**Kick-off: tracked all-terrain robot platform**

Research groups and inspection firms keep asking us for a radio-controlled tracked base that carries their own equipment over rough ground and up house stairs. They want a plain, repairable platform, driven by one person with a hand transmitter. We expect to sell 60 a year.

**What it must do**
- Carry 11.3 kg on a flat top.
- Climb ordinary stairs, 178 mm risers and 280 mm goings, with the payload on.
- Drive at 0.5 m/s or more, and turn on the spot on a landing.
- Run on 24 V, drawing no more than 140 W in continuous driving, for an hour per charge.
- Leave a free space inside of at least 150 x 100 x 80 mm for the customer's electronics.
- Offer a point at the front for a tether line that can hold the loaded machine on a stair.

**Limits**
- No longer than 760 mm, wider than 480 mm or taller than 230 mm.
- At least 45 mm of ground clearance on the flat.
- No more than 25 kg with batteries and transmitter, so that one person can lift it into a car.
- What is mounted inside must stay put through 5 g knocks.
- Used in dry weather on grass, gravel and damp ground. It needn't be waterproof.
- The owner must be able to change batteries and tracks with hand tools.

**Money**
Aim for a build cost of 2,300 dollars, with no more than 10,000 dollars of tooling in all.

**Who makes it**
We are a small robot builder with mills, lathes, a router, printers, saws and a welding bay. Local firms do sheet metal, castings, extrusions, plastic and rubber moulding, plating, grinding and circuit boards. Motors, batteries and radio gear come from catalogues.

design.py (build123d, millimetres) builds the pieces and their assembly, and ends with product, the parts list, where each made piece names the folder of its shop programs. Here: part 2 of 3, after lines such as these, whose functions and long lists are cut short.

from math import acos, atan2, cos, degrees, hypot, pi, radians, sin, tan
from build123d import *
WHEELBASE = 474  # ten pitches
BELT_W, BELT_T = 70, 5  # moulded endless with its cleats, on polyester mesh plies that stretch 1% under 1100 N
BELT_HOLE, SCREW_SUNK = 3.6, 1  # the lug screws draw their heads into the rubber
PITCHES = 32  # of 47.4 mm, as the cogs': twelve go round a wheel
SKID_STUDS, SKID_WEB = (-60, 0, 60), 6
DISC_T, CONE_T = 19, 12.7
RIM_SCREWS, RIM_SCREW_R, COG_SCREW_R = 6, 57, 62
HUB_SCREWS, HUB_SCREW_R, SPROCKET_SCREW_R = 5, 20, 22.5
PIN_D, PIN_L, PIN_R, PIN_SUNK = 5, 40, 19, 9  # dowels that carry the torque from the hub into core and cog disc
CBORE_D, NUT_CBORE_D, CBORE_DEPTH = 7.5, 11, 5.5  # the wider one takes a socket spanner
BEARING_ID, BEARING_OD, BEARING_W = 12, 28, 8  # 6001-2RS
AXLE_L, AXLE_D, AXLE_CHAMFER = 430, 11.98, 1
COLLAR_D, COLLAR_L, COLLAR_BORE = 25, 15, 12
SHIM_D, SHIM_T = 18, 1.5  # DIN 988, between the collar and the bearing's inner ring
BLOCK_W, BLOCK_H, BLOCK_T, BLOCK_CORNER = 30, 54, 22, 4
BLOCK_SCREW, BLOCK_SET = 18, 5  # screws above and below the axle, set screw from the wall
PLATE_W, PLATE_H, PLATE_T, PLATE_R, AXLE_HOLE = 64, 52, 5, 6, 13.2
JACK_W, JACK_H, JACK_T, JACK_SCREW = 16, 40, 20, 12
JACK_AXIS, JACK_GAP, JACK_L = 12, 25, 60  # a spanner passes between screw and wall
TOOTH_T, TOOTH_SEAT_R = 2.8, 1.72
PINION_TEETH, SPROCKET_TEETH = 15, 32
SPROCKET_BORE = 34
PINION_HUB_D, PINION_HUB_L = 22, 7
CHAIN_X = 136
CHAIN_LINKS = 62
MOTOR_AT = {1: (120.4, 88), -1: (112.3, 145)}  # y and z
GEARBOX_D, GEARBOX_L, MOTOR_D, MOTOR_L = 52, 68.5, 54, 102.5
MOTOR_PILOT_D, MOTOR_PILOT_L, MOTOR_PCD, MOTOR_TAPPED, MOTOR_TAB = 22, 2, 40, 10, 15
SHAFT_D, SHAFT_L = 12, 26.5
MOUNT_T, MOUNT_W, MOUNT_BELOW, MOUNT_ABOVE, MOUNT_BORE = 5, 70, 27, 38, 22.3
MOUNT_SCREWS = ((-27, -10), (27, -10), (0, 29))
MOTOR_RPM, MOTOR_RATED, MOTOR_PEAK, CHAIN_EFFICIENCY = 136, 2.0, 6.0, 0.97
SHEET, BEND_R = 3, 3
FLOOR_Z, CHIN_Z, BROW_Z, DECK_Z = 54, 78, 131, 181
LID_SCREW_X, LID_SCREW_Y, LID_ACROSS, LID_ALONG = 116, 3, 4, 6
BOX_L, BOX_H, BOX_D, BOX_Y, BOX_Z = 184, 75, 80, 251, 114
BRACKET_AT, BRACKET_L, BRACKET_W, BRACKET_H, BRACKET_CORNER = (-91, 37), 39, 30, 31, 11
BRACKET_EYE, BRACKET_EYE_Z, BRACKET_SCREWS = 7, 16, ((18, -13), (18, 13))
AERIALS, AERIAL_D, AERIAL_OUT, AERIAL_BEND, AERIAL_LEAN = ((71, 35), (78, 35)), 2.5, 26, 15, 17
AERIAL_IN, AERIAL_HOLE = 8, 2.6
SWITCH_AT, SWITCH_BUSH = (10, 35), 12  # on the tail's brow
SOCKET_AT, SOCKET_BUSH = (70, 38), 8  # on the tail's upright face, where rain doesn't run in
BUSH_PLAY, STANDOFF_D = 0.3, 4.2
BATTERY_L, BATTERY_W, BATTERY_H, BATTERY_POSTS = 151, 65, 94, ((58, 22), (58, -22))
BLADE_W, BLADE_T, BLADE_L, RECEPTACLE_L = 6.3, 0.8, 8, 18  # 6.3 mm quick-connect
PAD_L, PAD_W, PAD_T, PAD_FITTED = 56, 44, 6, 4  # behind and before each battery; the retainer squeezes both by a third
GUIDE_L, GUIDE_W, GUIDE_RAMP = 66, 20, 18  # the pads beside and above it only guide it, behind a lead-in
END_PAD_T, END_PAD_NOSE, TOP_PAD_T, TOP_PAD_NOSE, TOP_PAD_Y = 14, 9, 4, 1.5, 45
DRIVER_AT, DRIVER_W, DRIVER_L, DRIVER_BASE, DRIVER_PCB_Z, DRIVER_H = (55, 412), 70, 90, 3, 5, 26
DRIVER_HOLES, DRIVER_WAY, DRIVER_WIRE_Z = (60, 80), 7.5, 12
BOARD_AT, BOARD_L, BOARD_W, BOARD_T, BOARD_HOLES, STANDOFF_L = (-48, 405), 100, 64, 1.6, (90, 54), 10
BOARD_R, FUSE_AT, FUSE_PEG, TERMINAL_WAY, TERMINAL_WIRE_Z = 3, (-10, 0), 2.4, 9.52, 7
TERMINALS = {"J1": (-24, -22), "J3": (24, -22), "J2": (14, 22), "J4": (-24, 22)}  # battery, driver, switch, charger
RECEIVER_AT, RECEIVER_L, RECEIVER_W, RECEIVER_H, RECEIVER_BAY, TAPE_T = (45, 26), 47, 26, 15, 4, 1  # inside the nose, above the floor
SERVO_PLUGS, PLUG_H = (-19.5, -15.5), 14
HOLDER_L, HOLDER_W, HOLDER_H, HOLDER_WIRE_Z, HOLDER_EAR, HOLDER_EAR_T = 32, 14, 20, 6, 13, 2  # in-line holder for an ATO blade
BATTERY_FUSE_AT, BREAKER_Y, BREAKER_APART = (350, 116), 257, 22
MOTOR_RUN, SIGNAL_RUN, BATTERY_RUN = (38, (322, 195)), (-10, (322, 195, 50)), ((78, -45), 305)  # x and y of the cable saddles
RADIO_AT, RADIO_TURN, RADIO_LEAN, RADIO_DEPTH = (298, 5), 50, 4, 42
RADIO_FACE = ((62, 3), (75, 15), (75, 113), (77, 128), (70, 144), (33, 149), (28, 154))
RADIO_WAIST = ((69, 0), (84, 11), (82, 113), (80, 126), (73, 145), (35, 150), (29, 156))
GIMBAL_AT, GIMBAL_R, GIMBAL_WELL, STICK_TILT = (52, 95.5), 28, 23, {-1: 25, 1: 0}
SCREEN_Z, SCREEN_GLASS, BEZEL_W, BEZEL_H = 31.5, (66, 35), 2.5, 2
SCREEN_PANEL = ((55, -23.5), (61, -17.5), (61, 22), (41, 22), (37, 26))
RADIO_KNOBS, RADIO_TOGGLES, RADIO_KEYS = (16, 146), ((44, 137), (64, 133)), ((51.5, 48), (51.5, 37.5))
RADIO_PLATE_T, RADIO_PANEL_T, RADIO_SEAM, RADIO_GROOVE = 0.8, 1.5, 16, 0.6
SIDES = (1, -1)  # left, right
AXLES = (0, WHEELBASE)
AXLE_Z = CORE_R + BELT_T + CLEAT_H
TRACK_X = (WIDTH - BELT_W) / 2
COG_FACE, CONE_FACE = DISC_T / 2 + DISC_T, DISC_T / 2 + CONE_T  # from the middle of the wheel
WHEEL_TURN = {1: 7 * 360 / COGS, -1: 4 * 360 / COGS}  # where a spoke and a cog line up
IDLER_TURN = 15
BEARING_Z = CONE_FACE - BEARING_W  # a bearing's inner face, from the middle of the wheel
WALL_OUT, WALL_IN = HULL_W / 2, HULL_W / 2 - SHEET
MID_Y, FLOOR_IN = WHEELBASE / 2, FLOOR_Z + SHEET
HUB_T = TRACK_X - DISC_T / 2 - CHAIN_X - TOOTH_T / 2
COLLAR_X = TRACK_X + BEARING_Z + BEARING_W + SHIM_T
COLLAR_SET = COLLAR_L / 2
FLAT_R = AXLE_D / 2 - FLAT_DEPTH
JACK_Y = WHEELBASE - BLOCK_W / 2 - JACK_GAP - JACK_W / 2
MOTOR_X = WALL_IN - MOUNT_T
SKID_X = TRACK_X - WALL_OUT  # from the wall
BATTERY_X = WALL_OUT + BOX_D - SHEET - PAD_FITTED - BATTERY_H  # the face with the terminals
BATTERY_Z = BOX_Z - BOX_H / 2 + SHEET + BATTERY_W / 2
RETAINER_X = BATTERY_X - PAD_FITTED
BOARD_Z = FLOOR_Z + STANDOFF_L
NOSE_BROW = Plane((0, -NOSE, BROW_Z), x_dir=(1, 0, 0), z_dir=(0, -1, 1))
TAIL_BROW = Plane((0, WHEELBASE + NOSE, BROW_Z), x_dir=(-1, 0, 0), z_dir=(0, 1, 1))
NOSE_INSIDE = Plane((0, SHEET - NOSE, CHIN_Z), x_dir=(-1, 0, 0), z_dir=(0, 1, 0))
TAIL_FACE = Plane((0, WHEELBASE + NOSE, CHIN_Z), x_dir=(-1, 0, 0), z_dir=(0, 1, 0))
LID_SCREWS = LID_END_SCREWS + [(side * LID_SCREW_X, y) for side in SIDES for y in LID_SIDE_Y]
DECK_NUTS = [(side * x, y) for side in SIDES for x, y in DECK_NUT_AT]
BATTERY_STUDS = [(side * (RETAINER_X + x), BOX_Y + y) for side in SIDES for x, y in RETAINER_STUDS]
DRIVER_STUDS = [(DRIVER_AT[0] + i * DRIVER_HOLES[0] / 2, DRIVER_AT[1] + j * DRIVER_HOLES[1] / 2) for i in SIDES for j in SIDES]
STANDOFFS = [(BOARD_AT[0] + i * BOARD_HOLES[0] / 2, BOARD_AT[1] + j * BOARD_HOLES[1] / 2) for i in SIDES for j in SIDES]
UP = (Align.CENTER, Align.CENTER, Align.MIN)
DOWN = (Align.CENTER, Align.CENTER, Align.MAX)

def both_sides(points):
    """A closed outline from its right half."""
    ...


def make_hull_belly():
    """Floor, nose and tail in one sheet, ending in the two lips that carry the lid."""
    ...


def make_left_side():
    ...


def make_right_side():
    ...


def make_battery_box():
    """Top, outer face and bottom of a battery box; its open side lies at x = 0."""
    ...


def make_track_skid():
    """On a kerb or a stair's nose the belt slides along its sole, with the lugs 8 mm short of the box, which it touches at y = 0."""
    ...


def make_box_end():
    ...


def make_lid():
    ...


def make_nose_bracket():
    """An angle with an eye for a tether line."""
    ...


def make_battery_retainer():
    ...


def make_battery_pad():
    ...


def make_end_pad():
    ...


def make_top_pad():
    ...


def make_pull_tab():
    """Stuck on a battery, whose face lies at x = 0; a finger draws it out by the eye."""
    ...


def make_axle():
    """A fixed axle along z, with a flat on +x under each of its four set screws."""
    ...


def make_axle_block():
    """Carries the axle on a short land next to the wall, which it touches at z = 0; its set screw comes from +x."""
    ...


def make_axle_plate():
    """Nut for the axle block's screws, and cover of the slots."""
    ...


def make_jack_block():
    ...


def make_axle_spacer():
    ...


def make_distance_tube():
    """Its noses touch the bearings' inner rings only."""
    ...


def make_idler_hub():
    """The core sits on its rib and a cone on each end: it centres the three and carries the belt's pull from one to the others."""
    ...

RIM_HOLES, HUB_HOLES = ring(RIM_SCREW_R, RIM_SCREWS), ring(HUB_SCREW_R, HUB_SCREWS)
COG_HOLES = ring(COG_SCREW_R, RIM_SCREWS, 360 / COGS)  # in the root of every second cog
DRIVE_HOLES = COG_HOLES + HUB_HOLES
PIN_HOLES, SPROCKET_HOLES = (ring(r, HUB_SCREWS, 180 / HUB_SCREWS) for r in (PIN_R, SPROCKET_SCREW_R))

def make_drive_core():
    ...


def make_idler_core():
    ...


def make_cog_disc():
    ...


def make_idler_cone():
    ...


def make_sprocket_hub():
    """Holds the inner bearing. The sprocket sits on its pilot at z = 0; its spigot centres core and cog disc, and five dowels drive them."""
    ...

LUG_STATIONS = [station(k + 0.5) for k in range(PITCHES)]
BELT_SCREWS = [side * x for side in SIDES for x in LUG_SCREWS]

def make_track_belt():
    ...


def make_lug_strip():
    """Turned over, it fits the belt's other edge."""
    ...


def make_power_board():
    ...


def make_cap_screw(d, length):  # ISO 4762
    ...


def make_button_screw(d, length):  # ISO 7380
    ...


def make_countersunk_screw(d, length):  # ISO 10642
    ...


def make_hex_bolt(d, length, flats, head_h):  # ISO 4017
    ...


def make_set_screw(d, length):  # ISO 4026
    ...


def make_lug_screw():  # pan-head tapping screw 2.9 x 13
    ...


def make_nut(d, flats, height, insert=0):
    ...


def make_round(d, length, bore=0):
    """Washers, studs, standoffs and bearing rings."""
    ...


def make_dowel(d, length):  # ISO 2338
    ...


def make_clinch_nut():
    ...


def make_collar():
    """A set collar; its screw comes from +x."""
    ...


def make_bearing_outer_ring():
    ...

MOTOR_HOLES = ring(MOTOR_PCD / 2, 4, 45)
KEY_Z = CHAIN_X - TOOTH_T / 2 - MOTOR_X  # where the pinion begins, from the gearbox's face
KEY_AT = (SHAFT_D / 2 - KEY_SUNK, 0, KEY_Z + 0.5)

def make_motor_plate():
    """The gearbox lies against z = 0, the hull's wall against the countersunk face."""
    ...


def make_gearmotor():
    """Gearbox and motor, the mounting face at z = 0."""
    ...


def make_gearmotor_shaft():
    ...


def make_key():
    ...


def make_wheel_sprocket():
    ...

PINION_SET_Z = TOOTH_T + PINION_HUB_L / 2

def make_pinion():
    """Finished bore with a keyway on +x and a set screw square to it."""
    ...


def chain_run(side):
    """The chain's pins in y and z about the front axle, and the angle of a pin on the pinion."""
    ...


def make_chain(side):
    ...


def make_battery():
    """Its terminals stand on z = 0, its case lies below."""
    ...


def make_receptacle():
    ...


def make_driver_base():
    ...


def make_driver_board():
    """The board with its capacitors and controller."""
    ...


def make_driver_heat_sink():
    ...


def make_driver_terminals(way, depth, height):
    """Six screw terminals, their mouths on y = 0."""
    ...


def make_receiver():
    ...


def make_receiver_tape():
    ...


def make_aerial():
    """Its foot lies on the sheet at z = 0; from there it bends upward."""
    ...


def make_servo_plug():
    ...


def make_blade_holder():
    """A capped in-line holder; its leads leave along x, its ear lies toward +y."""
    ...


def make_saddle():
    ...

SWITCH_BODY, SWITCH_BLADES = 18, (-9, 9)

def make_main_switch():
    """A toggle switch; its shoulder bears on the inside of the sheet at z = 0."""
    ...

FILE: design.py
def make_charge_socket():
    with BuildPart() as socket:
        Cylinder(5, 2, align=UP)
        Cylinder(SOCKET_BUSH / 2, 8, align=DOWN)
        Cylinder(6.5 / 2, 13, align=DOWN)
        with BuildSketch(Plane.XY.offset(2)):
            Circle(5.6 / 2)
            Circle(2 / 2, mode=Mode.SUBTRACT)
        extrude(amount=-9, mode=Mode.SUBTRACT)
    return socket.part


# ================================================================ bought: transmitter, its face on y = 0
def stick_place(side):
    return Pos(side * GIMBAL_AT[0], 3, GIMBAL_AT[1]) * Rot(90 + STICK_TILT[side], 0, 0)


def on_face(x, z, proud=0):
    return Plane.XZ.location * Pos(x, z, proud)


def make_radio_case():
    with BuildPart() as case:
        for y, outline in ((0, RADIO_FACE), (10, RADIO_WAIST), (RADIO_DEPTH - 6, RADIO_WAIST), (RADIO_DEPTH, RADIO_FACE)):
            with BuildSketch(Plane.XZ.offset(-y)):
                Polygon(*both_sides(outline), align=None)
                fillet(vertices(), 4)
        loft(ruled=True)
        with BuildSketch(Plane.XZ.offset(-RADIO_SEAM)):  # seam between the two shells
            Polygon(*both_sides(RADIO_WAIST), align=None)
            fillet(vertices(), 4)
            offset(amount=-RADIO_GROOVE)
            inside = faces()[0]
            offset(amount=3 * RADIO_GROOVE)
            add(inside, mode=Mode.SUBTRACT)
        extrude(amount=-RADIO_GROOVE, mode=Mode.SUBTRACT)
        with BuildSketch(Plane(on_face(0, SCREEN_Z))):  # bezel round the panel
            Polygon(*both_sides(SCREEN_PANEL), align=None)
            offset(amount=BEZEL_W, kind=Kind.INTERSECTION)
            Polygon(*both_sides(SCREEN_PANEL), align=None, mode=Mode.SUBTRACT)
        extrude(amount=BEZEL_H)
        with Locations((53, 6, 0), (-53, 6, 0)):  # feet
            Box(9, 11, 4, align=UP)
        with Locations(*[on_face(side * GIMBAL_AT[0], GIMBAL_AT[1], -10) for side in SIDES]):  # gimbals
            Cylinder(GIMBAL_R, 11, align=UP)
            with Locations((0, 0, 11)):
                Cone(GIMBAL_R, GIMBAL_R - 2, 3, align=UP)
            with Locations((0, 0, 3)):
                Cylinder(GIMBAL_WELL, 12, align=UP, mode=Mode.SUBTRACT)
            Box(36, 24, 8, align=UP)
            with Locations((0, 0, 7)):
                Box(28, 9, 2, align=UP, mode=Mode.SUBTRACT)
        with Locations(*[stick_place(side) for side in SIDES]):
            Cylinder(1.5, 8, mode=Mode.SUBTRACT)
        with BuildSketch(Plane.XZ):  # raised field between the gimbals
            Polygon(*both_sides([(14, 72), (18, 65), (23, 65), (23, 109), (19, 113)]), align=None)
        extrude(amount=1)
        with Locations(*[on_face(side * x, z) * Rot(0, 0, turn) for side in SIDES for x, z, turn in ((18, 90, 0), (50, 61, 90))]):  # ribbed trims
            Box(4.5, 11, 3.5, align=UP)
            with Locations((0, 0, 3.5)):
                with GridLocations(0, 2.2, 1, 4):
                    Box(5, 0.9, 2 * RADIO_GROOVE, mode=Mode.SUBTRACT)
        with Locations((0, 23, RADIO_WAIST[-1][1] - 1)):  # aerial
            Box(42, 18, 4, align=UP)
            Cone(7.5, 6.5, 32, align=UP)
            Cylinder(8, 10, align=UP)
        fillet(case.edges().sort_by(Axis.Z)[-1], 3)
        with BuildSketch(Plane(Pos(0, 28, 139) * Rot(50, 0, 0))):  # handle
            Polygon(*both_sides([(62, 0), (44, 55)]), align=None)
            fillet(vertices().group_by(Axis.Y)[-1], 6)
            Polygon(*both_sides([(53, 0), (38, 47)]), align=None, mode=Mode.SUBTRACT)
        extrude(amount=5, both=True)
        split(bisect_by=Plane(Rot(RADIO_LEAN, 0, 0)))  # it stands leaning back
    return case.part


def make_radio_panel():
    with BuildPart() as panel:
        with BuildSketch():
            Polygon(*both_sides(SCREEN_PANEL), align=None)
            Rectangle(*SCREEN_GLASS, mode=Mode.SUBTRACT)
        extrude(amount=RADIO_PANEL_T)
        with Locations((-45, -14, RADIO_PANEL_T)):  # bind key
            Cylinder(5.5, 1.5, align=UP)
    return panel.part


def make_radio_screen():
    with BuildPart() as screen:
        Box(*SCREEN_GLASS, RADIO_PLATE_T, align=UP)
    return screen.part


def make_radio_plate():
    with BuildPart() as plate:
        with BuildSketch():
            Polygon(*both_sides([(20, 118), (25, 123), (27, 153)]), align=None)
        extrude(amount=RADIO_PLATE_T)
        with BuildSketch():  # raised field for the maker's name
            with Locations((0, 128)):
                SlotOverall(40, 11)
        extrude(amount=2 * RADIO_PLATE_T)
    return plate.part


def make_radio_wing():
    """The plate under two toggles; it is turned over for the other side."""
    with BuildPart() as wing:
        with BuildSketch():
            Polygon((32, 125), (66, 122), (74, 129), (68, 142), (36, 146), align=None)
            with Locations(GIMBAL_AT):
                Circle(GIMBAL_R + 2, mode=Mode.SUBTRACT)
        extrude(amount=RADIO_PLATE_T / 2, both=True)
    return wing.part


def make_radio_stick():
    with BuildPart() as stick:
        Cylinder(1.5, 8)
        with Locations((0, 0, 4)):
            Cone(1.5, 4, 6, align=UP)
        with Locations((0, 0, 10)):
            Cylinder(4, 17, align=UP)
        chamfer(stick.edges().sort_by(Axis.Z)[-1], 1)
        with Locations((0, 0, 19)):  # joint of the two locking halves
            Torus(4, RADIO_GROOVE, mode=Mode.SUBTRACT)
        with Locations((0, 0, 27)):  # crown for the thumb
            with PolarLocations(4, 8):
                Box(2, 1, 12, mode=Mode.SUBTRACT)
    return stick.part


def make_radio_knob():
    with BuildPart() as knob:
        Cone(7, 6.5, 2, align=UP)
        Cylinder(6, 11, align=UP)
        chamfer(knob.edges().sort_by(Axis.Z)[-1], 1)
        with Locations((0, 4, 11)):  # pointer
            Box(1, 6, 2 * RADIO_GROOVE, mode=Mode.SUBTRACT)
    return knob.part


def make_radio_toggle():
    with BuildPart() as toggle:
        with BuildSketch():
            RegularPolygon(4.5, 6)
        extrude(amount=2)
        Cylinder(3, 5, align=UP)
        with Locations(Pos(0, 0, 4) * Rot(-25, 0, 0)):
            Cone(1.2, 1.8, 12, align=UP)
    return toggle.part


def make_radio_key(width, height, grooves=0):
    with BuildPart() as key:
        Box(width, height, 2, align=UP)
        chamfer(key.edges().group_by(Axis.Z)[-1], 0.6)
        if grooves:
            with Locations((0, 0, 2)):
                with GridLocations(0, height / (grooves + 1), 1, grooves):
                    Box(width, 1, RADIO_GROOVE, mode=Mode.SUBTRACT)
    return key.part


def make_radio_hook():
    """The eye for a neck strap."""
    with BuildPart() as hook:
        Box(9, 28, 2, align=UP)
        with BuildSketch(Plane.YZ):
            with Locations((-3, 5.5)):
                Circle(5)
                Circle(2.5, mode=Mode.SUBTRACT)
        extrude(amount=2, both=True)
    return hook.part


# ================================================================ places
def across(side, x, y, z, angle=0):
    """A place on that side whose z points outward and whose x stands so many degrees above straight ahead."""
    return Plane((side * x, y, z), x_dir=(0, -cos(radians(angle)), sin(radians(angle))), z_dir=(side, 0, 0)).location


FLIP = Rot(180, 0, 0)
ALONG_X = Rot(0, 90, 0)
CORNERS = [(side, y) for y in AXLES for side in SIDES]
INWARD = {0: 180, WHEELBASE: 0}  # flats and set screws face the middle of the hull
WHEELS = [across(side, TRACK_X, y, AXLE_Z, IDLER_TURN if y else WHEEL_TURN[side]) for side, y in CORNERS]
FACES = [wheel * turn for wheel in WHEELS for turn in (Location(), FLIP)]  # outer and inner face of each wheel
BLOCKS = [across(side, WALL_IN, y, AXLE_Z, INWARD[y]) * FLIP for side, y in CORNERS]
COLLARS = [across(side, COLLAR_X, y, AXLE_Z, INWARD[y]) for side, y in CORNERS]
JACKS = [across(side, WALL_IN, JACK_Y, AXLE_Z) * FLIP for side in SIDES]
MOTORS = [across(side, MOTOR_X, *MOTOR_AT[side], 180) for side in SIDES]
SHAFTS = [across(side, MOTOR_X, *MOTOR_AT[side], 180 - chain_run(side)[1]) for side in SIDES]
HUBS = [wheel * Pos(0, 0, -DISC_T / 2 - HUB_T) for wheel in WHEELS[:2]]
TRACKS = [Pos(side * TRACK_X, 0, AXLE_Z) for side in SIDES]
BOXES = [Pos(side * WALL_OUT, BOX_Y, BOX_Z) * Rot(0, 0, 90 - 90 * side) for side in SIDES]
SKIDS = [box * Pos(SKID_X, 0, -BOX_H / 2) for box in BOXES]
BATTERIES = [across(side, BATTERY_X, BOX_Y, BATTERY_Z, 180) * FLIP for side in SIDES]
RETAINERS = [Pos(side * RETAINER_X, BOX_Y, FLOOR_IN) * Rot(0, 0, 90 - 90 * side) for side in SIDES]
HOLDERS = [  # the batteries' fuses on the walls, then the motors' breakers on the floor
    *[across(side, WALL_IN, *BATTERY_FUSE_AT, 90 * side) * FLIP for side in SIDES],
    *[Pos(MOTOR_RUN[0] - side * BREAKER_APART / 2, BREAKER_Y, FLOOR_IN) * Rot(0, 0, 90 * side) for side in SIDES],
]
SADDLES = [
    *[Pos(x, y, FLOOR_IN) for x, ys in (MOTOR_RUN, SIGNAL_RUN) for y in ys],
    *[Pos(x, BATTERY_RUN[1], FLOOR_IN) * Rot(0, 0, 90) for x in BATTERY_RUN[0]],
]
BRACKET = NOSE_BROW.location * Pos(*BRACKET_AT)
SWITCH = TAIL_BROW.location * Pos(*SWITCH_AT, -SHEET)
SOCKET = TAIL_FACE.location * Pos(*SOCKET_AT)
DRIVER = Pos(*DRIVER_AT, FLOOR_IN)
DRIVER_TOP = DRIVER * Pos(0, 0, DRIVER_PCB_Z + BOARD_T)
RECEIVER = NOSE_INSIDE.location * Pos(-RECEIVER_AT[0], RECEIVER_AT[1], TAPE_T) * Rot(0, 0, 180)
RADIO = Pos(*RADIO_AT) * Rot(0, 0, RADIO_TURN) * Rot(-RADIO_LEAN, 0, 0)
BLADES = [
    *[battery * Pos(x, y, 1) for battery in BATTERIES for x, y in BATTERY_POSTS],
    *[motor * Pos(x, 0, -GEARBOX_L - MOTOR_L - 1) * FLIP for motor in MOTORS for x in (MOTOR_TAB, -MOTOR_TAB)],
    *[SWITCH * Pos(x, 0, -SWITCH_BODY - 1) * FLIP for x in SWITCH_BLADES],
]


if __name__ == "__main__":
    box, box_end, retainer = make_battery_box(), make_box_end(), make_battery_retainer()
    pad, end_pad, top_pad = make_battery_pad(), make_end_pad(), make_top_pad()
    axle, block, plate, jack = make_axle(), make_axle_block(), make_axle_plate(), make_jack_block()
    spacer, tube, collar, shim = make_axle_spacer(), make_distance_tube(), make_collar(), make_round(SHIM_D, SHIM_T, COLLAR_BORE + 0.1)
    drive_core, idler_core, cog_disc, cone = make_drive_core(), make_idler_core(), make_cog_disc(), make_idler_cone()
    hub, sprocket, motor_plate = make_sprocket_hub(), make_wheel_sprocket(), make_motor_plate()
    belt, lug_strip, lug_screw = make_track_belt(), make_lug_strip(), make_lug_screw()
    inner_ring, outer_ring = make_round(17.1, BEARING_W, BEARING_ID), make_bearing_outer_ring()
    gearmotor, shaft, key, pinion = make_gearmotor(), make_gearmotor_shaft(), make_key(), make_pinion()
    battery, receptacle, servo_plug, saddle = make_battery(), make_receptacle(), make_servo_plug(), make_saddle()
    aerial, holder, skid, pull_tab = make_aerial(), make_blade_holder(), make_track_skid(), make_pull_tab()
    idler_hub, drive_pin, skid_stud = make_idler_hub(), make_dowel(PIN_D, PIN_L), make_round(4, 16)
    stud_m4, stud_m3, standoff, washer = make_round(4, 12), make_round(3, 12), make_round(STANDOFF_D, STANDOFF_L, 3), make_round(10, 1, 5.3)
    nut_m3, nut_m4, nut_m6 = make_nut(3, 5.5, 2.4, 1.6), make_nut(4, 7, 3.2, 1.8), make_nut(6, 10, 3)
    wheel_screw, block_screw = make_cap_screw(4, 40), make_cap_screw(5, 30)
    jack_screw, board_screw = make_hex_bolt(6, JACK_L, 10, 4), make_cap_screw(3, 6)
    lid_screw, lid_nut, sprocket_screw = make_button_screw(3, 10), make_clinch_nut(), make_button_screw(4, 10)
    mount_screw, wall_screw = make_hex_bolt(5, 10, 8, 3.5), make_hex_bolt(5, 16, 8, 3.5)
    bracket_screw, motor_screw = make_countersunk_screw(3, 12), make_countersunk_screw(5, 12)
    set_m5, set_m4 = make_set_screw(5, 8), make_set_screw(4, 5)
    stick, knob, toggle, wing, radio_key = make_radio_stick(), make_radio_knob(), make_radio_toggle(), make_radio_wing(), make_radio_key(9, 4.5)

    assembly = Compound(children=[
        Location() * make_hull_belly(),  # Hull belly-1
        Pos(WALL_OUT, 0, 0) * make_left_side(),  # Left side-1
        Pos(-WALL_OUT, 0, 0) * make_right_side(),  # Right side-1
        *[place * box for place in BOXES],  # Battery box
        *[place * Rot(90 * end, 0, 0) * Pos(0, 0, BOX_L / 2 - SHEET) * box_end for place in BOXES for end in SIDES],  # Box end
        *[place * Plane.YZ.location * Pos(0, 0, -DISC_T / 2) * skid for place in SKIDS],  # Track skid
        *[place * Pos(0, y, SHEET) * FLIP * skid_stud for place in SKIDS for y in SKID_STUDS],  # Skid stud
        *[place * Pos(0, y, -SKID_WEB) * FLIP * nut_m4 for place in SKIDS for y in SKID_STUDS],  # Skid nut
        Pos(0, 0, DECK_Z) * make_lid(),  # Lid-1
        *[Pos(x, y, DECK_Z + SHEET) * lid_screw for x, y in LID_SCREWS],  # Lid screw
        *[Pos(x, y, DECK_Z - SHEET) * FLIP * lid_nut for x, y in LID_SCREWS],  # Lid nut
        *[Pos(x, y, DECK_Z) * FLIP * lid_nut for x, y in DECK_NUTS],  # Deck nut
        BRACKET * make_nose_bracket(),  # Nose bracket-1
        *[BRACKET * Pos(x, y, SHEET) * bracket_screw for x, y in BRACKET_SCREWS],  # Bracket screw
        *[BRACKET * Pos(x, y, -SHEET) * FLIP * nut_m3 for x, y in BRACKET_SCREWS],  # Locknut M3

        *[across(1, 0, y, AXLE_Z, INWARD[y]) * axle for y in AXLES],  # Axle
        *[place * block for place in BLOCKS],  # Axle block
        *[across(side, WALL_OUT, y, AXLE_Z) * plate for side, y in CORNERS],  # Axle plate
        *[place * Pos(0, way * BLOCK_SCREW, BLOCK_T) * block_screw for place in BLOCKS for way in SIDES],  # Block screw
        *[place * Pos(FLAT_R + 8, 0, BLOCK_SET) * ALONG_X * set_m5 for place in BLOCKS],  # Axle set screw
        *[place * jack for place in JACKS],  # Jack block
        *[place * Pos(0, way * JACK_SCREW, -SHEET) * FLIP * wall_screw for place in JACKS for way in SIDES],  # Jack block screw
        *[place * Pos(JACK_L - JACK_GAP - JACK_W / 2, 0, JACK_AXIS) * ALONG_X * jack_screw for place in JACKS],  # Jack screw
        *[place * Pos(JACK_W / 2, 0, JACK_AXIS) * ALONG_X * nut_m6 for place in JACKS],  # Jack nut
        *[across(side, WALL_OUT + PLATE_T, y, AXLE_Z) * spacer for side, y in CORNERS],  # Axle spacer
        *[place * FLIP * shim for place in COLLARS],  # Shim ring
        *[place * collar for place in COLLARS],  # Collar
        *[place * Pos(FLAT_R + 8, 0, COLLAR_SET) * ALONG_X * set_m5 for place in COLLARS],  # Axle set screw

        *[place * Pos(0, 0, -DISC_T / 2) * drive_core for place in WHEELS[:2]],  # Drive core
        *[place * Pos(0, 0, -DISC_T / 2) * idler_core for place in WHEELS[2:]],  # Idler core
        *[place * Pos(0, 0, DISC_T / 2) * cog_disc for place in WHEELS[:2]],  # Cog disc
        *[place * Pos(0, 0, DISC_T / 2) * cone for place in FACES[4:]],  # Idler cone
        *[place * Pos(x, y, CONE_FACE - CBORE_DEPTH) * wheel_screw for place in WHEELS[2:] for x, y in RIM_HOLES],  # Rim screw
        *[place * Pos(x, y, CBORE_DEPTH - CONE_FACE) * FLIP * nut_m4 for place in WHEELS[2:] for x, y in RIM_HOLES],  # Rim nut
        *[place * idler_hub for place in WHEELS[2:]],  # Idler hub
        *[place * Pos(0, 0, BEARING_Z) * outer_ring for place in FACES],  # Bearing outer ring
        *[place * Pos(0, 0, BEARING_Z) * inner_ring for place in FACES],  # Bearing inner ring
        *[place * tube for place in WHEELS],  # Distance tube
        *[place * hub for place in HUBS],  # Sprocket hub
        *[place * Pos(x, y, HUB_T - PIN_SUNK) * drive_pin for place in HUBS for x, y in PIN_HOLES],  # Drive pin
        *[place * Pos(x, y, COG_FACE - CBORE_DEPTH) * wheel_screw for place in WHEELS[:2] for x, y in DRIVE_HOLES],  # Wheel screw
        *[place * Pos(x, y, -DISC_T / 2) * FLIP * nut_m4 for place in WHEELS[:2] for x, y in COG_HOLES],  # Wheel nut
        *[place * FLIP * sprocket for place in HUBS],  # Wheel sprocket
        *[place * Pos(x, y, -TOOTH_T) * FLIP * sprocket_screw for place in HUBS for x, y in SPROCKET_HOLES],  # Sprocket screw

        *[place * gearmotor for place in MOTORS],  # Gearmotor
        *[place * shaft for place in SHAFTS],  # Gearmotor shaft
        *[place * motor_plate for place in MOTORS],  # Motor plate
        *[place * Pos(x, y, MOUNT_T) * motor_screw for place in MOTORS for x, y in MOTOR_HOLES],  # Motor screw
        *[place * Pos(x, y, MOUNT_T + SHEET) * washer for place in MOTORS for x, y in MOUNT_SCREWS],  # Washer
        *[place * Pos(x, y, MOUNT_T + SHEET + 1) * mount_screw for place in MOTORS for x, y in MOUNT_SCREWS],  # Mount screw
        *[place * Pos(*KEY_AT) * key for place in SHAFTS],  # Key
        *[place * Pos(0, 0, KEY_Z) * pinion for place in SHAFTS],  # Pinion
        *[place * Pos(0, SHAFT_D / 2 + 5, KEY_Z + PINION_SET_Z) * Rot(-90, 0, 0) * set_m4 for place in SHAFTS],  # Pinion set screw
        Pos(CHAIN_X, 0, AXLE_Z) * make_chain(1),  # Left chain-1
        Pos(-CHAIN_X, 0, AXLE_Z) * make_chain(-1),  # Right chain-1

        *[track * belt for track in TRACKS],  # Track belt
        *[track * Rot(0, 90 - 90 * edge, 0) * lug_strip for side, track in zip(SIDES, TRACKS) for edge in (side, -side)],  # Lug strip
        *[track * place * Pos(x, 0, BELT_T - SCREW_SUNK) * lug_screw for track in TRACKS for place in LUG_STATIONS for x in BELT_SCREWS],  # Lug screw

        *[place * battery for place in BATTERIES],  # Battery
        *[place * retainer for place in RETAINERS],  # Battery retainer
        *[place * Pos(0, 0, -BATTERY_H - PAD_FITTED) * pad for place in BATTERIES],  # Battery pad
        *[place * Pos(0, 0, PAD_FITTED) * FLIP * pad for place in BATTERIES],  # Battery pad
        *[place * Rot(90 - 90 * end, 0, 0) * Pos(BOX_D / 2, SHEET - BOX_L / 2, -GUIDE_W / 2) * end_pad for place in BOXES for end in SIDES],  # End pad
        *[place * Pos(BOX_D / 2, end * TOP_PAD_Y - GUIDE_W / 2, BOX_H / 2 - SHEET) * Rot(-90, 0, 0) * top_pad for place in BOXES for end in SIDES],  # Top pad
        *[place * Pos(BATTERY_X - WALL_OUT, 0, BATTERY_Z + BATTERY_W / 2 - BOX_Z) * pull_tab for place in BOXES],  # Pull tab
        *[Pos(x, y, FLOOR_Z) * stud_m4 for x, y in BATTERY_STUDS],  # Retainer stud
        *[Pos(x, y, FLOOR_IN + SHEET) * nut_m4 for x, y in BATTERY_STUDS],  # Locknut M4
        DRIVER * make_driver_base(),  # Driver base-1
        DRIVER * Pos(0, 0, DRIVER_PCB_Z) * make_driver_board(),  # Driver board-1
        DRIVER_TOP * make_driver_heat_sink(),  # Driver heat sink-1
        DRIVER_TOP * Pos(0, -DRIVER_L / 2) * make_driver_terminals(DRIVER_WAY, 13, 15),  # Driver power terminals-1
        DRIVER_TOP * Rot(0, 0, 180) * Pos(0, -DRIVER_L / 2) * make_driver_terminals(5, 8, 11),  # Driver signal terminals-1
        *[Pos(x, y, FLOOR_Z) * stud_m3 for x, y in DRIVER_STUDS],  # Driver stud
        *[Pos(x, y, FLOOR_IN + DRIVER_BASE) * nut_m3 for x, y in DRIVER_STUDS],  # Locknut M3
        *[place * holder for place in HOLDERS[:2]],  # Battery fuse
        *[place * holder for place in HOLDERS[2:]],  # Motor breaker
        *[place * Pos(0, HOLDER_EAR, -SHEET) * stud_m3 for place in HOLDERS],  # Holder stud
        *[place * Pos(0, HOLDER_EAR, HOLDER_EAR_T) * nut_m3 for place in HOLDERS],  # Holder nut
        Pos(*BOARD_AT, BOARD_Z) * make_power_board(),  # Power board-1
        *[Pos(x, y, FLOOR_Z) * standoff for x, y in STANDOFFS],  # Standoff
        *[Pos(x, y, BOARD_Z + BOARD_T) * board_screw for x, y in STANDOFFS],  # Board screw
        RECEIVER * make_receiver(),  # Receiver-1
        RECEIVER * Pos(0, 0, -TAPE_T) * make_receiver_tape(),  # Receiver tape-1
        *[RECEIVER * Pos(x, 0, RECEIVER_BAY) * servo_plug for x in SERVO_PLUGS],  # Servo plug
        *[NOSE_BROW.location * Pos(x, y) * aerial for x, y in AERIALS],  # Aerial
        SWITCH * make_main_switch(),  # Main switch-1
        SWITCH * Pos(0, 0, SHEET) * make_nut(SWITCH_BUSH, 15, 2.5),  # Switch nut-1
        SOCKET * make_charge_socket(),  # Charge socket-1
        SOCKET * Pos(0, 0, -SHEET) * FLIP * make_nut(SOCKET_BUSH, 13, 4),  # Socket nut-1
        *[place * receptacle for place in BLADES],  # Receptacle
        *[place * saddle for place in SADDLES],  # Cable saddle

        RADIO * make_radio_case(),  # Transmitter case-1
        RADIO * on_face(0, SCREEN_Z) * make_radio_panel(),  # Transmitter panel-1
        RADIO * on_face(0, SCREEN_Z) * make_radio_screen(),  # Transmitter screen-1
        RADIO * on_face(0, 0) * make_radio_plate(),  # Transmitter plate-1
        *[RADIO * on_face(0, 0, RADIO_PLATE_T / 2) * Rot(0, turn, 0) * wing for turn in (0, 180)],  # Transmitter wing
        *[RADIO * stick_place(side) * stick for side in SIDES],  # Transmitter stick
        *[RADIO * on_face(side * RADIO_KNOBS[0], RADIO_KNOBS[1], RADIO_PLATE_T) * knob for side in SIDES],  # Transmitter knob
        *[RADIO * on_face(side * x, z, RADIO_PLATE_T) * toggle for side in SIDES for x, z in RADIO_TOGGLES],  # Transmitter toggle
        *[RADIO * on_face(side * x, z, RADIO_PANEL_T) * radio_key for side in SIDES for x, z in RADIO_KEYS],  # Transmitter key
        RADIO * on_face(51, 19, RADIO_PANEL_T) * make_radio_key(9, 15, 4),  # Transmitter slider-1
        RADIO * on_face(0, 90, 1) * make_radio_hook(),  # Transmitter hook-1
    ])

    # ============================================================ product
    def some(piece, index, count=1):
        """The copies of a piece in its index-th set of count."""
        return [f"{piece}-{index * count + k + 1}" for k in range(count)]

    def one(piece, index=0):
        return f"{piece}-{index + 1}"

    def way(place, direction=(0, 0, 1)):
        """A direction of that place, in the product's frame."""
        return [round(v, 5) for v in (place * Pos(*direction)).position - place.position]

    def put(copies, direction=(0, 0, 1), travel=150):
        return {"put": [copies] if isinstance(copies, str) else copies, "from": list(direction), "travel": travel}

    def lead(d, finish, first, *points):
        """A cable that leaves its first point along a direction, runs through the others, and ends along a direction."""
        *points, last = points
        spots = [Vector(p) for p in (first[0], *points, last[0])]
        middle = [((b - a).normalized() + (c - b).normalized()).normalized() for a, b, c in zip(spots, spots[1:], spots[2:])]
        return {"d": d, "finish": finish, "through": [["hull", list(p), list(t)] for p, t in zip(spots, (first[1], *middle, last[1]))]}

    NAMES = ("left", "right")
    GEARMOTOR = "DC gear motor 52 mm, 24 V 2.9 A, 26:1, 136 rpm, 2 N m"
    DRIVER_UNIT = "dual motor driver 2 x 32 A, 6 to 30 V, current limit set to 9 A a channel, output held to 22 V, RC input, 5 V output"
    RADIO_UNIT = "6-channel 2.4 GHz hand transmitter"
    UHMW = "HDPE"
    RADIO_PARTS = {  # piece: copies, finish, grams
        "case": (1, "black plastic", 330), "panel": (1, "#3b4152 plastic", 8), "screen": (1, "#55695a plastic", 15),
        "plate": (1, "#b39b72 plastic", 2), "wing": (2, "#8f8a8c plastic", 1), "stick": (2, "#c0207e paint", 3), "knob": (2, "chrome", 3),
        "toggle": (4, "chrome", 3), "key": (4, "light grey plastic", 0.2), "slider": (1, "chrome", 1), "hook": (1, "chrome", 3),
    }
    RADIO_COPIES = [name for part, (count, _, _) in RADIO_PARTS.items() for name in some(f"Transmitter {part}", 0, count)]
    DRIVER_COPIES = [one(f"Driver {part}") for part in ("base", "board", "heat sink", "power terminals", "signal terminals")]

    def made(folder, material, finish):
        return {"folder": folder, "material": material, "finish": finish}

    def bought(name, finish, material, grams, **more):
        return {"bought": name, "finish": finish, "material": material, "grams": grams, **more}

    def thread(male, d, pitch, start, end):
        return {"male": male, "d": d, "pitch": pitch, "from": list(start), "to": list(end)}

    pieces = {
        **{name: made(name.lower().replace(" ", "_"), "aluminium 5052-H32", "aluminium")
           for name in ("Hull belly", "Left side", "Right side", "Battery box", "Box end", "Lid", "Nose bracket", "Battery retainer")},
        **{name: made(name.lower().replace(" ", "_"), "aluminium 6061-T6", "aluminium")
           for name in ("Axle block", "Jack block", "Axle spacer", "Distance tube", "Sprocket hub", "Idler hub", "Motor plate")},
        **{name: made(name.lower().replace(" ", "_"), UHMW, "black plastic") for name in ("Drive core", "Idler core", "Cog disc", "Idler cone", "Track skid")},
        "Axle": made("axle", "alloy steel 42CrMo4", "nickel"),
        "Axle plate": made("axle_plate", "mild steel S235", "zinc steel"),
        "Track belt": made("track_belt", "rubber NR", "black rubber"),  # 65 Shore A; its mesh plies are not drawn

        "Lug strip": made("lug_strip", "rubber NR", "black rubber"),  # 90 Shore A
        **{name: made(name.lower().replace(" ", "_"), "foam", "dark grey foam") for name in ("Battery pad", "End pad", "Top pad")},
        "Pull tab": {**made("pull_tab", "PET", "white plastic"), "flexible": True},
        "Power board": {"folder": "power_board", "material": "FR4", "finish": "green plastic"},
        **{name: {"bought": size, **({"finish": "stainless steel"} if "screw" in name else {})} for name, size in {
            "Lid screw": "ISO7380 M3x10", "Bracket screw": "ISO10642 M3x12", "Block screw": "ISO4762 M5x30", "Axle set screw": "ISO4026 M5x8",
            "Jack block screw": "ISO4017 M5x16", "Jack screw": f"ISO4017 M6x{JACK_L}", "Jack nut": "ISO4035 M6", "Rim screw": "ISO4762 M4x40",
            "Wheel nut": "ISO10511 M4", "Sprocket screw": "ISO7380 M4x10", "Motor screw": "ISO10642 M5x12", "Mount screw": "ISO4017 M5x10",
            "Pinion set screw": "ISO4026 M4x5", "Board screw": "ISO4762 M3x6", "Washer": "ISO7089 M5", "Locknut M3": "ISO10511 M3",
            "Locknut M4": "ISO10511 M4", "Retainer stud": "STUD M4x12", "Driver stud": "STUD M3x12", "Standoff": f"STANDOFF M3x{STANDOFF_L}",
            "Bearing outer ring": "BEARING 6001", "Bearing inner ring": "BEARING 6001", "Charge socket": "JACK 5.5x2.1", "Socket nut": "ISO4035 M8x1",
            "Rim nut": "ISO10511 M4", "Drive pin": f"ISO2338 {PIN_D}x{PIN_L}", "Skid stud": "STUD M4x16", "Skid nut": "ISO10511 M4",
            "Holder stud": "STUD M3x12", "Holder nut": "ISO10511 M3", "Lid nut": "CLINCH M3", "Deck nut": "CLINCH M3",
        }.items()},
        "Wheel screw": {"bought": "ISO4762 M4x40", "finish": "blackened steel"},
        "Lug screw": {"bought": "TAPPING 2.9x13", "finish": "blackened steel"},
        "Collar": bought(f"set collar {COLLAR_BORE} x {COLLAR_D} x {COLLAR_L}, tapped M5", "zinc steel", "steel", 43,
                         threads=[thread(False, 5, 0.8, (COLLAR_D / 2, 0, COLLAR_SET), (COLLAR_BORE / 2, 0, COLLAR_SET))]),
        "Shim ring": bought(f"shim ring DIN 988 {COLLAR_BORE} x {SHIM_D} x {SHIM_T}", "steel", "steel", 1.6),
        "Wheel sprocket": bought(f"plate sprocket ANSI 25, {SPROCKET_TEETH} teeth, {SPROCKET_BORE} mm bore, {HUB_SCREWS} screw holes", "blackened steel", "steel", 48),
        "Gearmotor": bought(GEARMOTOR, "zinc steel", "steel", 1450, threads=[thread(False, 5, 0.8, (x, y, 0), (x, y, -MOTOR_TAPPED)) for x, y in MOTOR_HOLES]),
        "Gearmotor shaft": bought(GEARMOTOR, "steel", "steel", 50),
        "Key": bought("parallel key DIN 6885 B 4 x 4 x 8", "steel", "steel", 1.3),
        "Pinion": bought("sprocket ANSI 25, 15 teeth, 12 mm keyed bore", "blackened steel", "steel", 27,
                         threads=[thread(False, 4, 0.7, (0, PINION_HUB_D / 2, PINION_SET_Z), (0, SHAFT_D / 2, PINION_SET_Z))]),
        **{f"{name.title()} chain": bought(f"roller chain ANSI 25, {CHAIN_LINKS} links with connecting link", "steel", "steel", 55) for name in NAMES},
        "Battery": bought("lithium iron phosphate battery 12.8 V 7 Ah, for two in series", "dark grey plastic", "ABS", 950),
        "Battery fuse": bought("in-line blade fuse holder with ATO fuse 30 A 32 V", "black plastic", "PA6", 12),
        "Motor breaker": bought("in-line blade holder with self-resetting thermal circuit breaker 6 A 32 V", "black plastic", "PA6", 16),
        "Driver base": bought(DRIVER_UNIT, "aluminium", "aluminium", 50),
        "Driver board": bought(DRIVER_UNIT, "#d8501e plastic", "FR4", 25),
        "Driver heat sink": bought(DRIVER_UNIT, "aluminium", "aluminium", 32),
        "Driver power terminals": bought(DRIVER_UNIT, "black plastic", "PA6", 14),
        "Driver signal terminals": bought(DRIVER_UNIT, "black plastic", "PA6", 4),
        "Receiver": bought("6-channel 2.4 GHz receiver, 5 V 0.1 A, with failsafe", "black plastic", "ABS", 15),
        "Receiver tape": bought("double-sided foam mounting pad", "grey foam", "foam", 0.5),
        "Servo plug": bought("3-pin servo plug, 2.54 mm", "black plastic", "PA6", 0.5),
        "Aerial": bought("2.4 GHz sleeve aerial", "black plastic", "PVC", 1),
        "Main switch": bought("toggle switch 30 A 24 V DC, sealed 12 mm bush", "chrome", "brass", 25, threads=[thread(True, SWITCH_BUSH, 0.75, (0, 0, 0), (0, 0, 11))]),
        "Switch nut": bought("panel nut M12 x 0.75", "chrome", "brass", 2, threads=[thread(False, SWITCH_BUSH, 0.75, (0, 0, 0), (0, 0, 2.5))]),
        "Receptacle": bought("insulated 6.3 mm blade receptacle, spring clip, 30 A", "yellow plastic", "brass", 1.5),
        "Cable saddle": bought("self-adhesive cable saddle", "white plastic", "PA6", 1),
        **{f"Transmitter {part}": bought(RADIO_UNIT, finish, "ABS", grams) for part, (_, finish, grams) in RADIO_PARTS.items()},
    }

    def wheel_copies(w):
        """What turns with wheel w: 0 and 1 are the drive wheels, 2 and 3 the idlers."""
        rings = some("Bearing outer ring", w, 2)
        if w > 1:
            return [one("Idler core", w - 2), one("Idler hub", w - 2), *some("Idler cone", w - 2, 2), *rings,
                    *some("Rim screw", w - 2, RIM_SCREWS), *some("Rim nut", w - 2, RIM_SCREWS)]
        return [*(one(piece, w) for piece in ("Drive core", "Cog disc", "Sprocket hub", "Wheel sprocket")), *rings, *some("Drive pin", w, HUB_SCREWS),
                *some("Wheel screw", w, len(DRIVE_HOLES)), *some("Wheel nut", w, RIM_SCREWS), *some("Sprocket screw", w, HUB_SCREWS)]

    bodies, joints, couples, drives = {"hull": ["Hull belly-1"]}, [], [], []
    ratio = SPROCKET_TEETH / PINION_TEETH
    for i, (side, name) in enumerate(zip(SIDES, NAMES)):
        bodies[f"{name} drive wheel"], bodies[f"{name} idler wheel"] = wheel_copies(i), wheel_copies(i + 2)
        bodies[f"{name} motor shaft"] = [one(piece, i) for piece in ("Gearmotor shaft", "Key", "Pinion", "Pinion set screw")]
        for joint, body, at in (("drive", "drive wheel", (TRACK_X, 0, AXLE_Z)), ("idler", "idler wheel", (TRACK_X, WHEELBASE, AXLE_Z)), ("motor", "motor shaft", (MOTOR_X, *MOTOR_AT[side]))):
            joints.append({"name": f"{name} {joint}", "type": "hinge", "on": "hull", "moves": f"{name} {body}", "at": [side * at[0], *at[1:]], "axis": [1, 0, 0]})
        couples += [
            {"follows": f"{name} motor", "drive": f"{name} drive", "between": [one("Pinion", i), one("Wheel sprocket", i)], "belt": f"{name.title()} chain-1"},
            # The cog disc on the core pushes the belt's lugs; the belt turns the idler by friction
            {"follows": f"{name} idler", "drive": f"{name} drive", "between": [one("Idler core", i), one("Drive core", i)], "belt": one("Track belt", i)},
        ]
        drives.append({"joint": f"{name} drive", "by": [one("Gearmotor", i), one("Gearmotor shaft", i)], "brake": False, "speed": round(MOTOR_RPM * 6 / ratio),
                       "rated": round(MOTOR_RATED * ratio * CHAIN_EFFICIENCY, 1), "peak": round(MOTOR_PEAK * ratio * CHAIN_EFFICIENCY, 1)})

    WALLS = ("Left side-1", "Right side-1")
    NOSE_NUTS, TAIL_NUTS, *WALL_NUTS = (some("Lid nut", k, LID_ACROSS) for k in range(4))  # as many along each side as across each end
    # Screws in metal threads without a locknut get a drop of thread locker, which is not listed as a join
    joins = [
        *[["Hull belly-1", wall, "weld"] for wall in WALLS],  # TIG, all along and over the bend reliefs; the boxes likewise
        *[[one("Battery box", i), WALLS[i], "weld"] for i in (0, 1)],
        *[[end, other, "weld"] for i in (0, 1) for end in some("Box end", i, 2) for other in (one("Battery box", i), WALLS[i])],
        *[[name, "Hull belly-1", "press"] for piece in ("Retainer stud", "Driver stud", "Standoff") for name in some(piece, 0, 4)],
        *[[name, sheet, "press"] for sheet, nuts in zip(("Hull belly-1", *WALLS), (NOSE_NUTS + TAIL_NUTS, *WALL_NUTS)) for name in nuts],
        *[[name, sheet, "press"] for name, sheet in zip(some("Holder stud", 0, 4), (*WALLS, "Hull belly-1", "Hull belly-1"))],
        *[[name, "Lid-1", "press"] for name in some("Deck nut", 0, len(DECK_NUTS))],
        *[[name, one("Battery box", i), "press"] for i in (0, 1) for name in some("Skid stud", i, len(SKID_STUDS))],
        *[[name, one("Sprocket hub", i), "press"] for i in (0, 1) for name in some("Drive pin", i, HUB_SCREWS)],
        *[[one("Bearing outer ring", k), seat, "press"] for k, seat in enumerate(("Cog disc-1", "Sprocket hub-1", "Cog disc-2", "Sprocket hub-2", *some("Idler cone", 0, 4)))],
        # Cold-vulcanised all along the web, which takes the pull; two screws keep each lug from peeling up
        *[[name, one("Track belt", i), "glue"] for i in (0, 1) for name in some("Lug strip", i, 2)],
        *[[one("Battery pad", i), one("Battery box", i), "glue"] for i in (0, 1)],
        *[[one("Pull tab", i), one("Battery", i), "glue"] for i in (0, 1)],
        *[[one("Battery pad", i + 2), one("Battery retainer", i), "glue"] for i in (0, 1)],
        *[[one("End pad", k), one("Box end", k), "glue"] for k in range(4)],
        *[[name, one("Battery box", i), "glue"] for i in (0, 1) for name in some("Top pad", i, 2)],
        *[[name, "Hull belly-1", "glue"] for name in (*some("Aerial", 0, 2), *some("Cable saddle", 0, len(SADDLES)), "Receiver tape-1")],
        ["Receiver-1", "Receiver tape-1", "glue"],
        *[[name, "Receiver-1", "press"] for name in some("Servo plug", 0, 2)],  # held by their spring contacts
        *[[name, host, "clamp"] for k, host in enumerate(("Battery-1", "Battery-2", "Gearmotor-1", "Gearmotor-2", "Main switch-1")) for name in some("Receptacle", k, 2)],
    ]

    # ------------------------------------------------------------ order of assembly
    NOSE_OUT, TAIL_OUT = list(NOSE_BROW.z_dir), list(TAIL_BROW.z_dir)
    back = lambda direction: [-v for v in direction]

    def inside(copies, *moves):
        """Put in through the open top: the moves lead from its place to under the opening."""
        return {"put": [copies] if isinstance(copies, str) else copies, "path": [*(list(move) for move in moves if any(move)), [0, 0, 150]]}

    def bearing(face):
        return [one("Bearing outer ring", face), one("Bearing inner ring", face)]

    order = [{"put": ["Hull belly-1"]}]
    for i, side in enumerate(SIDES):
        order += [
            {"group": f"{NAMES[i]} wall", "steps": [{"put": [WALLS[i]]}, put(WALL_NUTS[i], (0, 0, -1), 10)]},
            put(f"@{NAMES[i]} wall", (side, 0, 0), 40),
            {"group": f"{NAMES[i]} box", "steps": [{"put": [one("Battery box", i)]}, put(some("Skid stud", i, len(SKID_STUDS)), travel=20)]},
            put(f"@{NAMES[i]} box", (side, 0, 0), 40),
        ]
        order += [put(end, (0, -side * k, 0), 20) for end, k in zip(some("Box end", i, 2), SIDES)]
    # The lips' nuts are squeezed in after welding: the outer ones stand next to the seams
    for nuts, middle in zip((NOSE_NUTS, TAIL_NUTS), SIDES):
        order += [inside(half, (0, 0, -10), (k * 20, middle * 25, 0)) for half, k in zip((nuts[:LID_ACROSS // 2], nuts[LID_ACROSS // 2:]), SIDES)]
    for i, side in enumerate(SIDES):
        order += [put(one("Holder stud", i), (side, 0, 0), 20), put(one("Track skid", i), (0, 0, -1), 20), put(some("Skid nut", i, len(SKID_STUDS)), (0, 0, -1), 30)]
    order += [
        put(some("Retainer stud", 0, 4) + some("Driver stud", 0, 4) + some("Standoff", 0, 4) + some("Holder stud", 1, 2), (0, 0, -1), 20),
        put("Nose bracket-1", NOSE_OUT, 20), put(some("Bracket screw", 0, 2), NOSE_OUT, 20),
        inside(some("Locknut M3", 0, 2), NOSE_BROW.z_dir * -20, (0, 70, 0)), put(some("Aerial", 0, 2), NOSE_OUT, 20),
        inside("Main switch-1", TAIL_BROW.z_dir * -32, (0, -70, 0)), put("Switch nut-1", TAIL_OUT, 35),
        inside(some("Receptacle", 4, 2), TAIL_BROW.z_dir * -10, (0, -50, 0)),
        put("Charge socket-1", (0, 1, 0), 20), inside("Socket nut-1", (0, -90, 0)), put(some("Cable saddle", 0, len(SADDLES))),
        *[inside(name, (0, 80, 0)) for name in ("Receiver tape-1", "Receiver-1", some("Servo plug", 0, 2))],
    ]
    MIDDLE = {0: 1, WHEELBASE: -1}  # from an axle toward the middle of the hull
    for w, (side, y) in enumerate(CORNERS):
        clear = (-side * 35, 0, 0), (0, MIDDLE[y] * 45, 0)
        order += [inside(one("Axle block", w), *clear), put(one("Axle plate", w), (side, 0, 0), 20), inside(some("Block screw", w, 2), *clear)]
    order.append(put(some("Axle", 0, 2), (1, 0, 0), AXLE_L))
    order += [inside(one("Axle set screw", w), (0, MIDDLE[y] * 20, 0), (-side * 20, 0, 0)) for w, (side, y) in enumerate(CORNERS)]
    for i, side in enumerate(SIDES):
        out = (side, 0, 0)
        order += [
            inside(one("Jack block", i), (-side * 30, 0, 0)), put(some("Jack block screw", i, 2), out, 20),
            {"group": f"{NAMES[i]} jack", "steps": [{"put": [one("Jack screw", i)]}, put(one("Jack nut", i), (0, 1, 0), JACK_L)]},
            inside(f"@{NAMES[i]} jack", (0, -JACK_L, 0), (-side * 25, 0, 0)),
            {"group": f"{NAMES[i]} gearmotor", "steps": [
                {"put": [one("Gearmotor", i), one("Gearmotor shaft", i)]}, put(one("Motor plate", i), out, 35), put(some("Motor screw", i, 4), out, 20)]},
            inside(f"@{NAMES[i]} gearmotor", (-side * 39.5, 0, 0)),
            put(some("Washer", i, 3), out, 10), put(some("Mount screw", i, 3), out, 15),
            put(one("Key", i), way(SHAFTS[i], (1, 0, 0)), 15), put(one("Pinion", i), out, 15), put(one("Pinion set screw", i), way(SHAFTS[i], (0, 1, 0)), 10),
        ]
    for i, (side, name) in enumerate(zip(SIDES, NAMES)):
        out, inward = (side, 0, 0), (-side, 0, 0)
        idler = [
            {"put": [one("Idler core", i)]}, put(one("Idler hub", i), out, 40), put(one("Idler cone", 2 * i), out, 20), put(one("Idler cone", 2 * i + 1), inward, 20),
            put(some("Rim screw", i, RIM_SCREWS), out, 65), put(some("Rim nut", i, RIM_SCREWS), inward, 15),
            put(bearing(2 * i + 4), out, 20), put(one("Distance tube", i + 2), inward, 60), put(bearing(2 * i + 5), inward, 20),
        ]
        order += [
            {"group": f"{name} idler", "steps": idler},
            {"group": f"{name} drive wheel", "steps": [
                {"put": [one("Sprocket hub", i)]}, put(bearing(2 * i + 1), inward, 30), put(some("Drive pin", i, HUB_SCREWS), out, 40),
                put(one("Drive core", i), out, 40), put(one("Cog disc", i), out, 20),
                put(some("Wheel screw", i, len(DRIVE_HOLES)), out, 50), put(some("Wheel nut", i, RIM_SCREWS), inward, 15),
                put(one("Distance tube", i), out, 60), put(bearing(2 * i), out, 20),
                put(one("Wheel sprocket", i), inward, 15), put(some("Sprocket screw", i, HUB_SCREWS), inward, 20)]},
        ]
        # Both lug strips are fixed to the belt first, which is then bent over its two wheels; here it keeps its shape and the
        # outer strip follows the wheels. Belt and wheels slide onto the axles together, and come off so for a change
        screws, (outer_strip, inner_strip) = {}, some("Lug strip", i, 2)
        for k, place in enumerate(LUG_STATIONS):
            screws.setdefault(tuple(way(place)), []).extend(some("Lug screw", i * PITCHES + k, len(BELT_SCREWS)))
        order += [
            {"group": f"{name} track", "steps": [
                {"put": [one("Track belt", i)]}, put(inner_strip, inward, 40),
                put(f"@{name} drive wheel", out, 90), put(f"@{name} idler", out, 90), put(outer_strip, out, 40),
                *[put(copies, direction, 20) for direction, copies in screws.items()]]},
            put([one("Axle spacer", i), one("Axle spacer", i + 2)], out, 100), put(f"@{name} track", out, 100),
            {"put": [f"{name.title()} chain-1"], "in_place": "threaded"},  # closed by its connecting link, on the pinion, in the open behind the wheel
        ]
        for w in (i, i + 2):
            order += [put(one("Shim ring", w), out, 25), put(one("Collar", w), out, 25), put(one("Axle set screw", w + 4), way(COLLARS[w], (1, 0, 0)), 15)]
    order += [put(DRIVER_COPIES), put(some("Locknut M3", 0, 6)[2:]), put("Power board-1"), put(some("Board screw", 0, 4))]
    order += [put(some("Motor breaker", 0, 2)), put(some("Holder nut", 1, 2))]
    for i, side in enumerate(SIDES):
        order += [
            inside(one("Battery fuse", i), (-side * 25, 0, 0)), inside(one("Holder nut", i), (-side * 25, 0, 0)),
            *[inside(name, (0, side * k * 25, 0), (-side * 110, 0, 0)) for name, k in zip(some("End pad", i, 2), SIDES)],
            inside(some("Top pad", i, 2), (0, 0, -5), (-side * 110, 0, 0)), inside(one("Battery pad", i), (-side * 110, 0, 0)),
            {"group": f"{NAMES[i]} battery", "steps": [{"put": [one("Battery", i)]}, put(one("Pull tab", i), travel=10)]},
            inside(f"@{NAMES[i]} battery", (-side * 100, 0, 0)),
            {"group": f"{NAMES[i]} retainer", "steps": [{"put": [one("Battery retainer", i)]}, put(one("Battery pad", i + 2), (side, 0, 0), 10)]},
            inside(f"@{NAMES[i]} retainer", (0, 0, 10), (-side * 5, 0, 0), (0, -60, 0)), put(some("Locknut M4", i, 2)),
        ]
    order += [inside(some("Receptacle", k, 2), Vector(way(BLADES[2 * k])) * 10, (0, 55 * (k == 2), 0)) for k in range(4)]
    order += [
        {"group": "lid", "steps": [{"put": ["Lid-1"]}, put(some("Deck nut", 0, len(DECK_NUTS)), (0, 0, -1), 10)]},
        put("@lid", travel=30), put(some("Lid screw", 0, len(LID_SCREWS)), travel=20), put(RADIO_COPIES, (1, 0, 0), 100),
    ]

    # ------------------------------------------------------------ wiring
    def tail_of(k, sign=1):
        """The wire end of receptacle k, and the way out of it (or into it)."""
        return (BLADES[k] * Pos(0, 0, RECEPTACLE_L)).position, [sign * v for v in way(BLADES[k])]

    def board_way(terminal, pin, sign=1):
        x, y = TERMINALS[terminal]
        out = 1 if y > 0 else -1
        return (BOARD_AT[0] + x - out * (pin - 1.5) * TERMINAL_WAY, BOARD_AT[1] + y + out * 4, BOARD_Z + BOARD_T + TERMINAL_WIRE_Z), (0, sign * out, 0)

    def driver_way(k, sign=1):
        return (DRIVER_AT[0] + (k - 2.5) * DRIVER_WAY, DRIVER_AT[1] - DRIVER_L / 2 + 2, FLOOR_IN + DRIVER_WIRE_Z), (0, -sign, 0)

    def saddled(x, y, dx):
        """Through a saddle, toward the nose."""
        return [(x + dx, y + dy, FLOOR_IN + 4.2) for dy in (8, -8)]

    def motor_run(k, dx):
        return saddled(MOTOR_RUN[0], MOTOR_RUN[1][k], dx)

    def battery_run(k, dy):
        return [(BATTERY_RUN[0][k] + dx, BATTERY_RUN[1] + dy, FLOOR_IN + 4.2) for dx in (8, -8)]

    def holder_way(k, end, sign=1):
        """The upper or rear end of holder k (1), or its lower or front end (-1), and the way out of it (or into it)."""
        end *= round(sum(way(HOLDERS[k], (1, 0, 0))))
        return (HOLDERS[k] * Pos(end * HOLDER_L / 2, 0, HOLDER_WIRE_Z)).position, way(HOLDERS[k], (sign * end, 0, 0))

    def signal_way(k):
        return (DRIVER_AT[0] + (k - 0.5) * 5, DRIVER_AT[1] + DRIVER_L / 2 - 2, FLOOR_IN + DRIVER_WIRE_Z), (0, 1, 0)

    def plug_top(k):
        return (RECEIVER * Pos(SERVO_PLUGS[k], 0, RECEIVER_BAY + PLUG_H)).position, (0, -1, 0)

    def receiver_end(k):
        return (RECEIVER * Pos(RECEIVER_L / 2, 8 * (k - 0.5), RECEIVER_H / 2)).position, (-1, 0, 0)

    def aerial_foot(k):
        return (NOSE_BROW.location * Pos(*AERIALS[k], -AERIAL_IN)).position, back(NOSE_OUT)

    def socket_tag(k):
        return (SOCKET * Pos(3.4 * (k - 0.5), 0, -13)).position, (0, -1, 0)

    RED, BLACK = "red plastic", "black plastic"
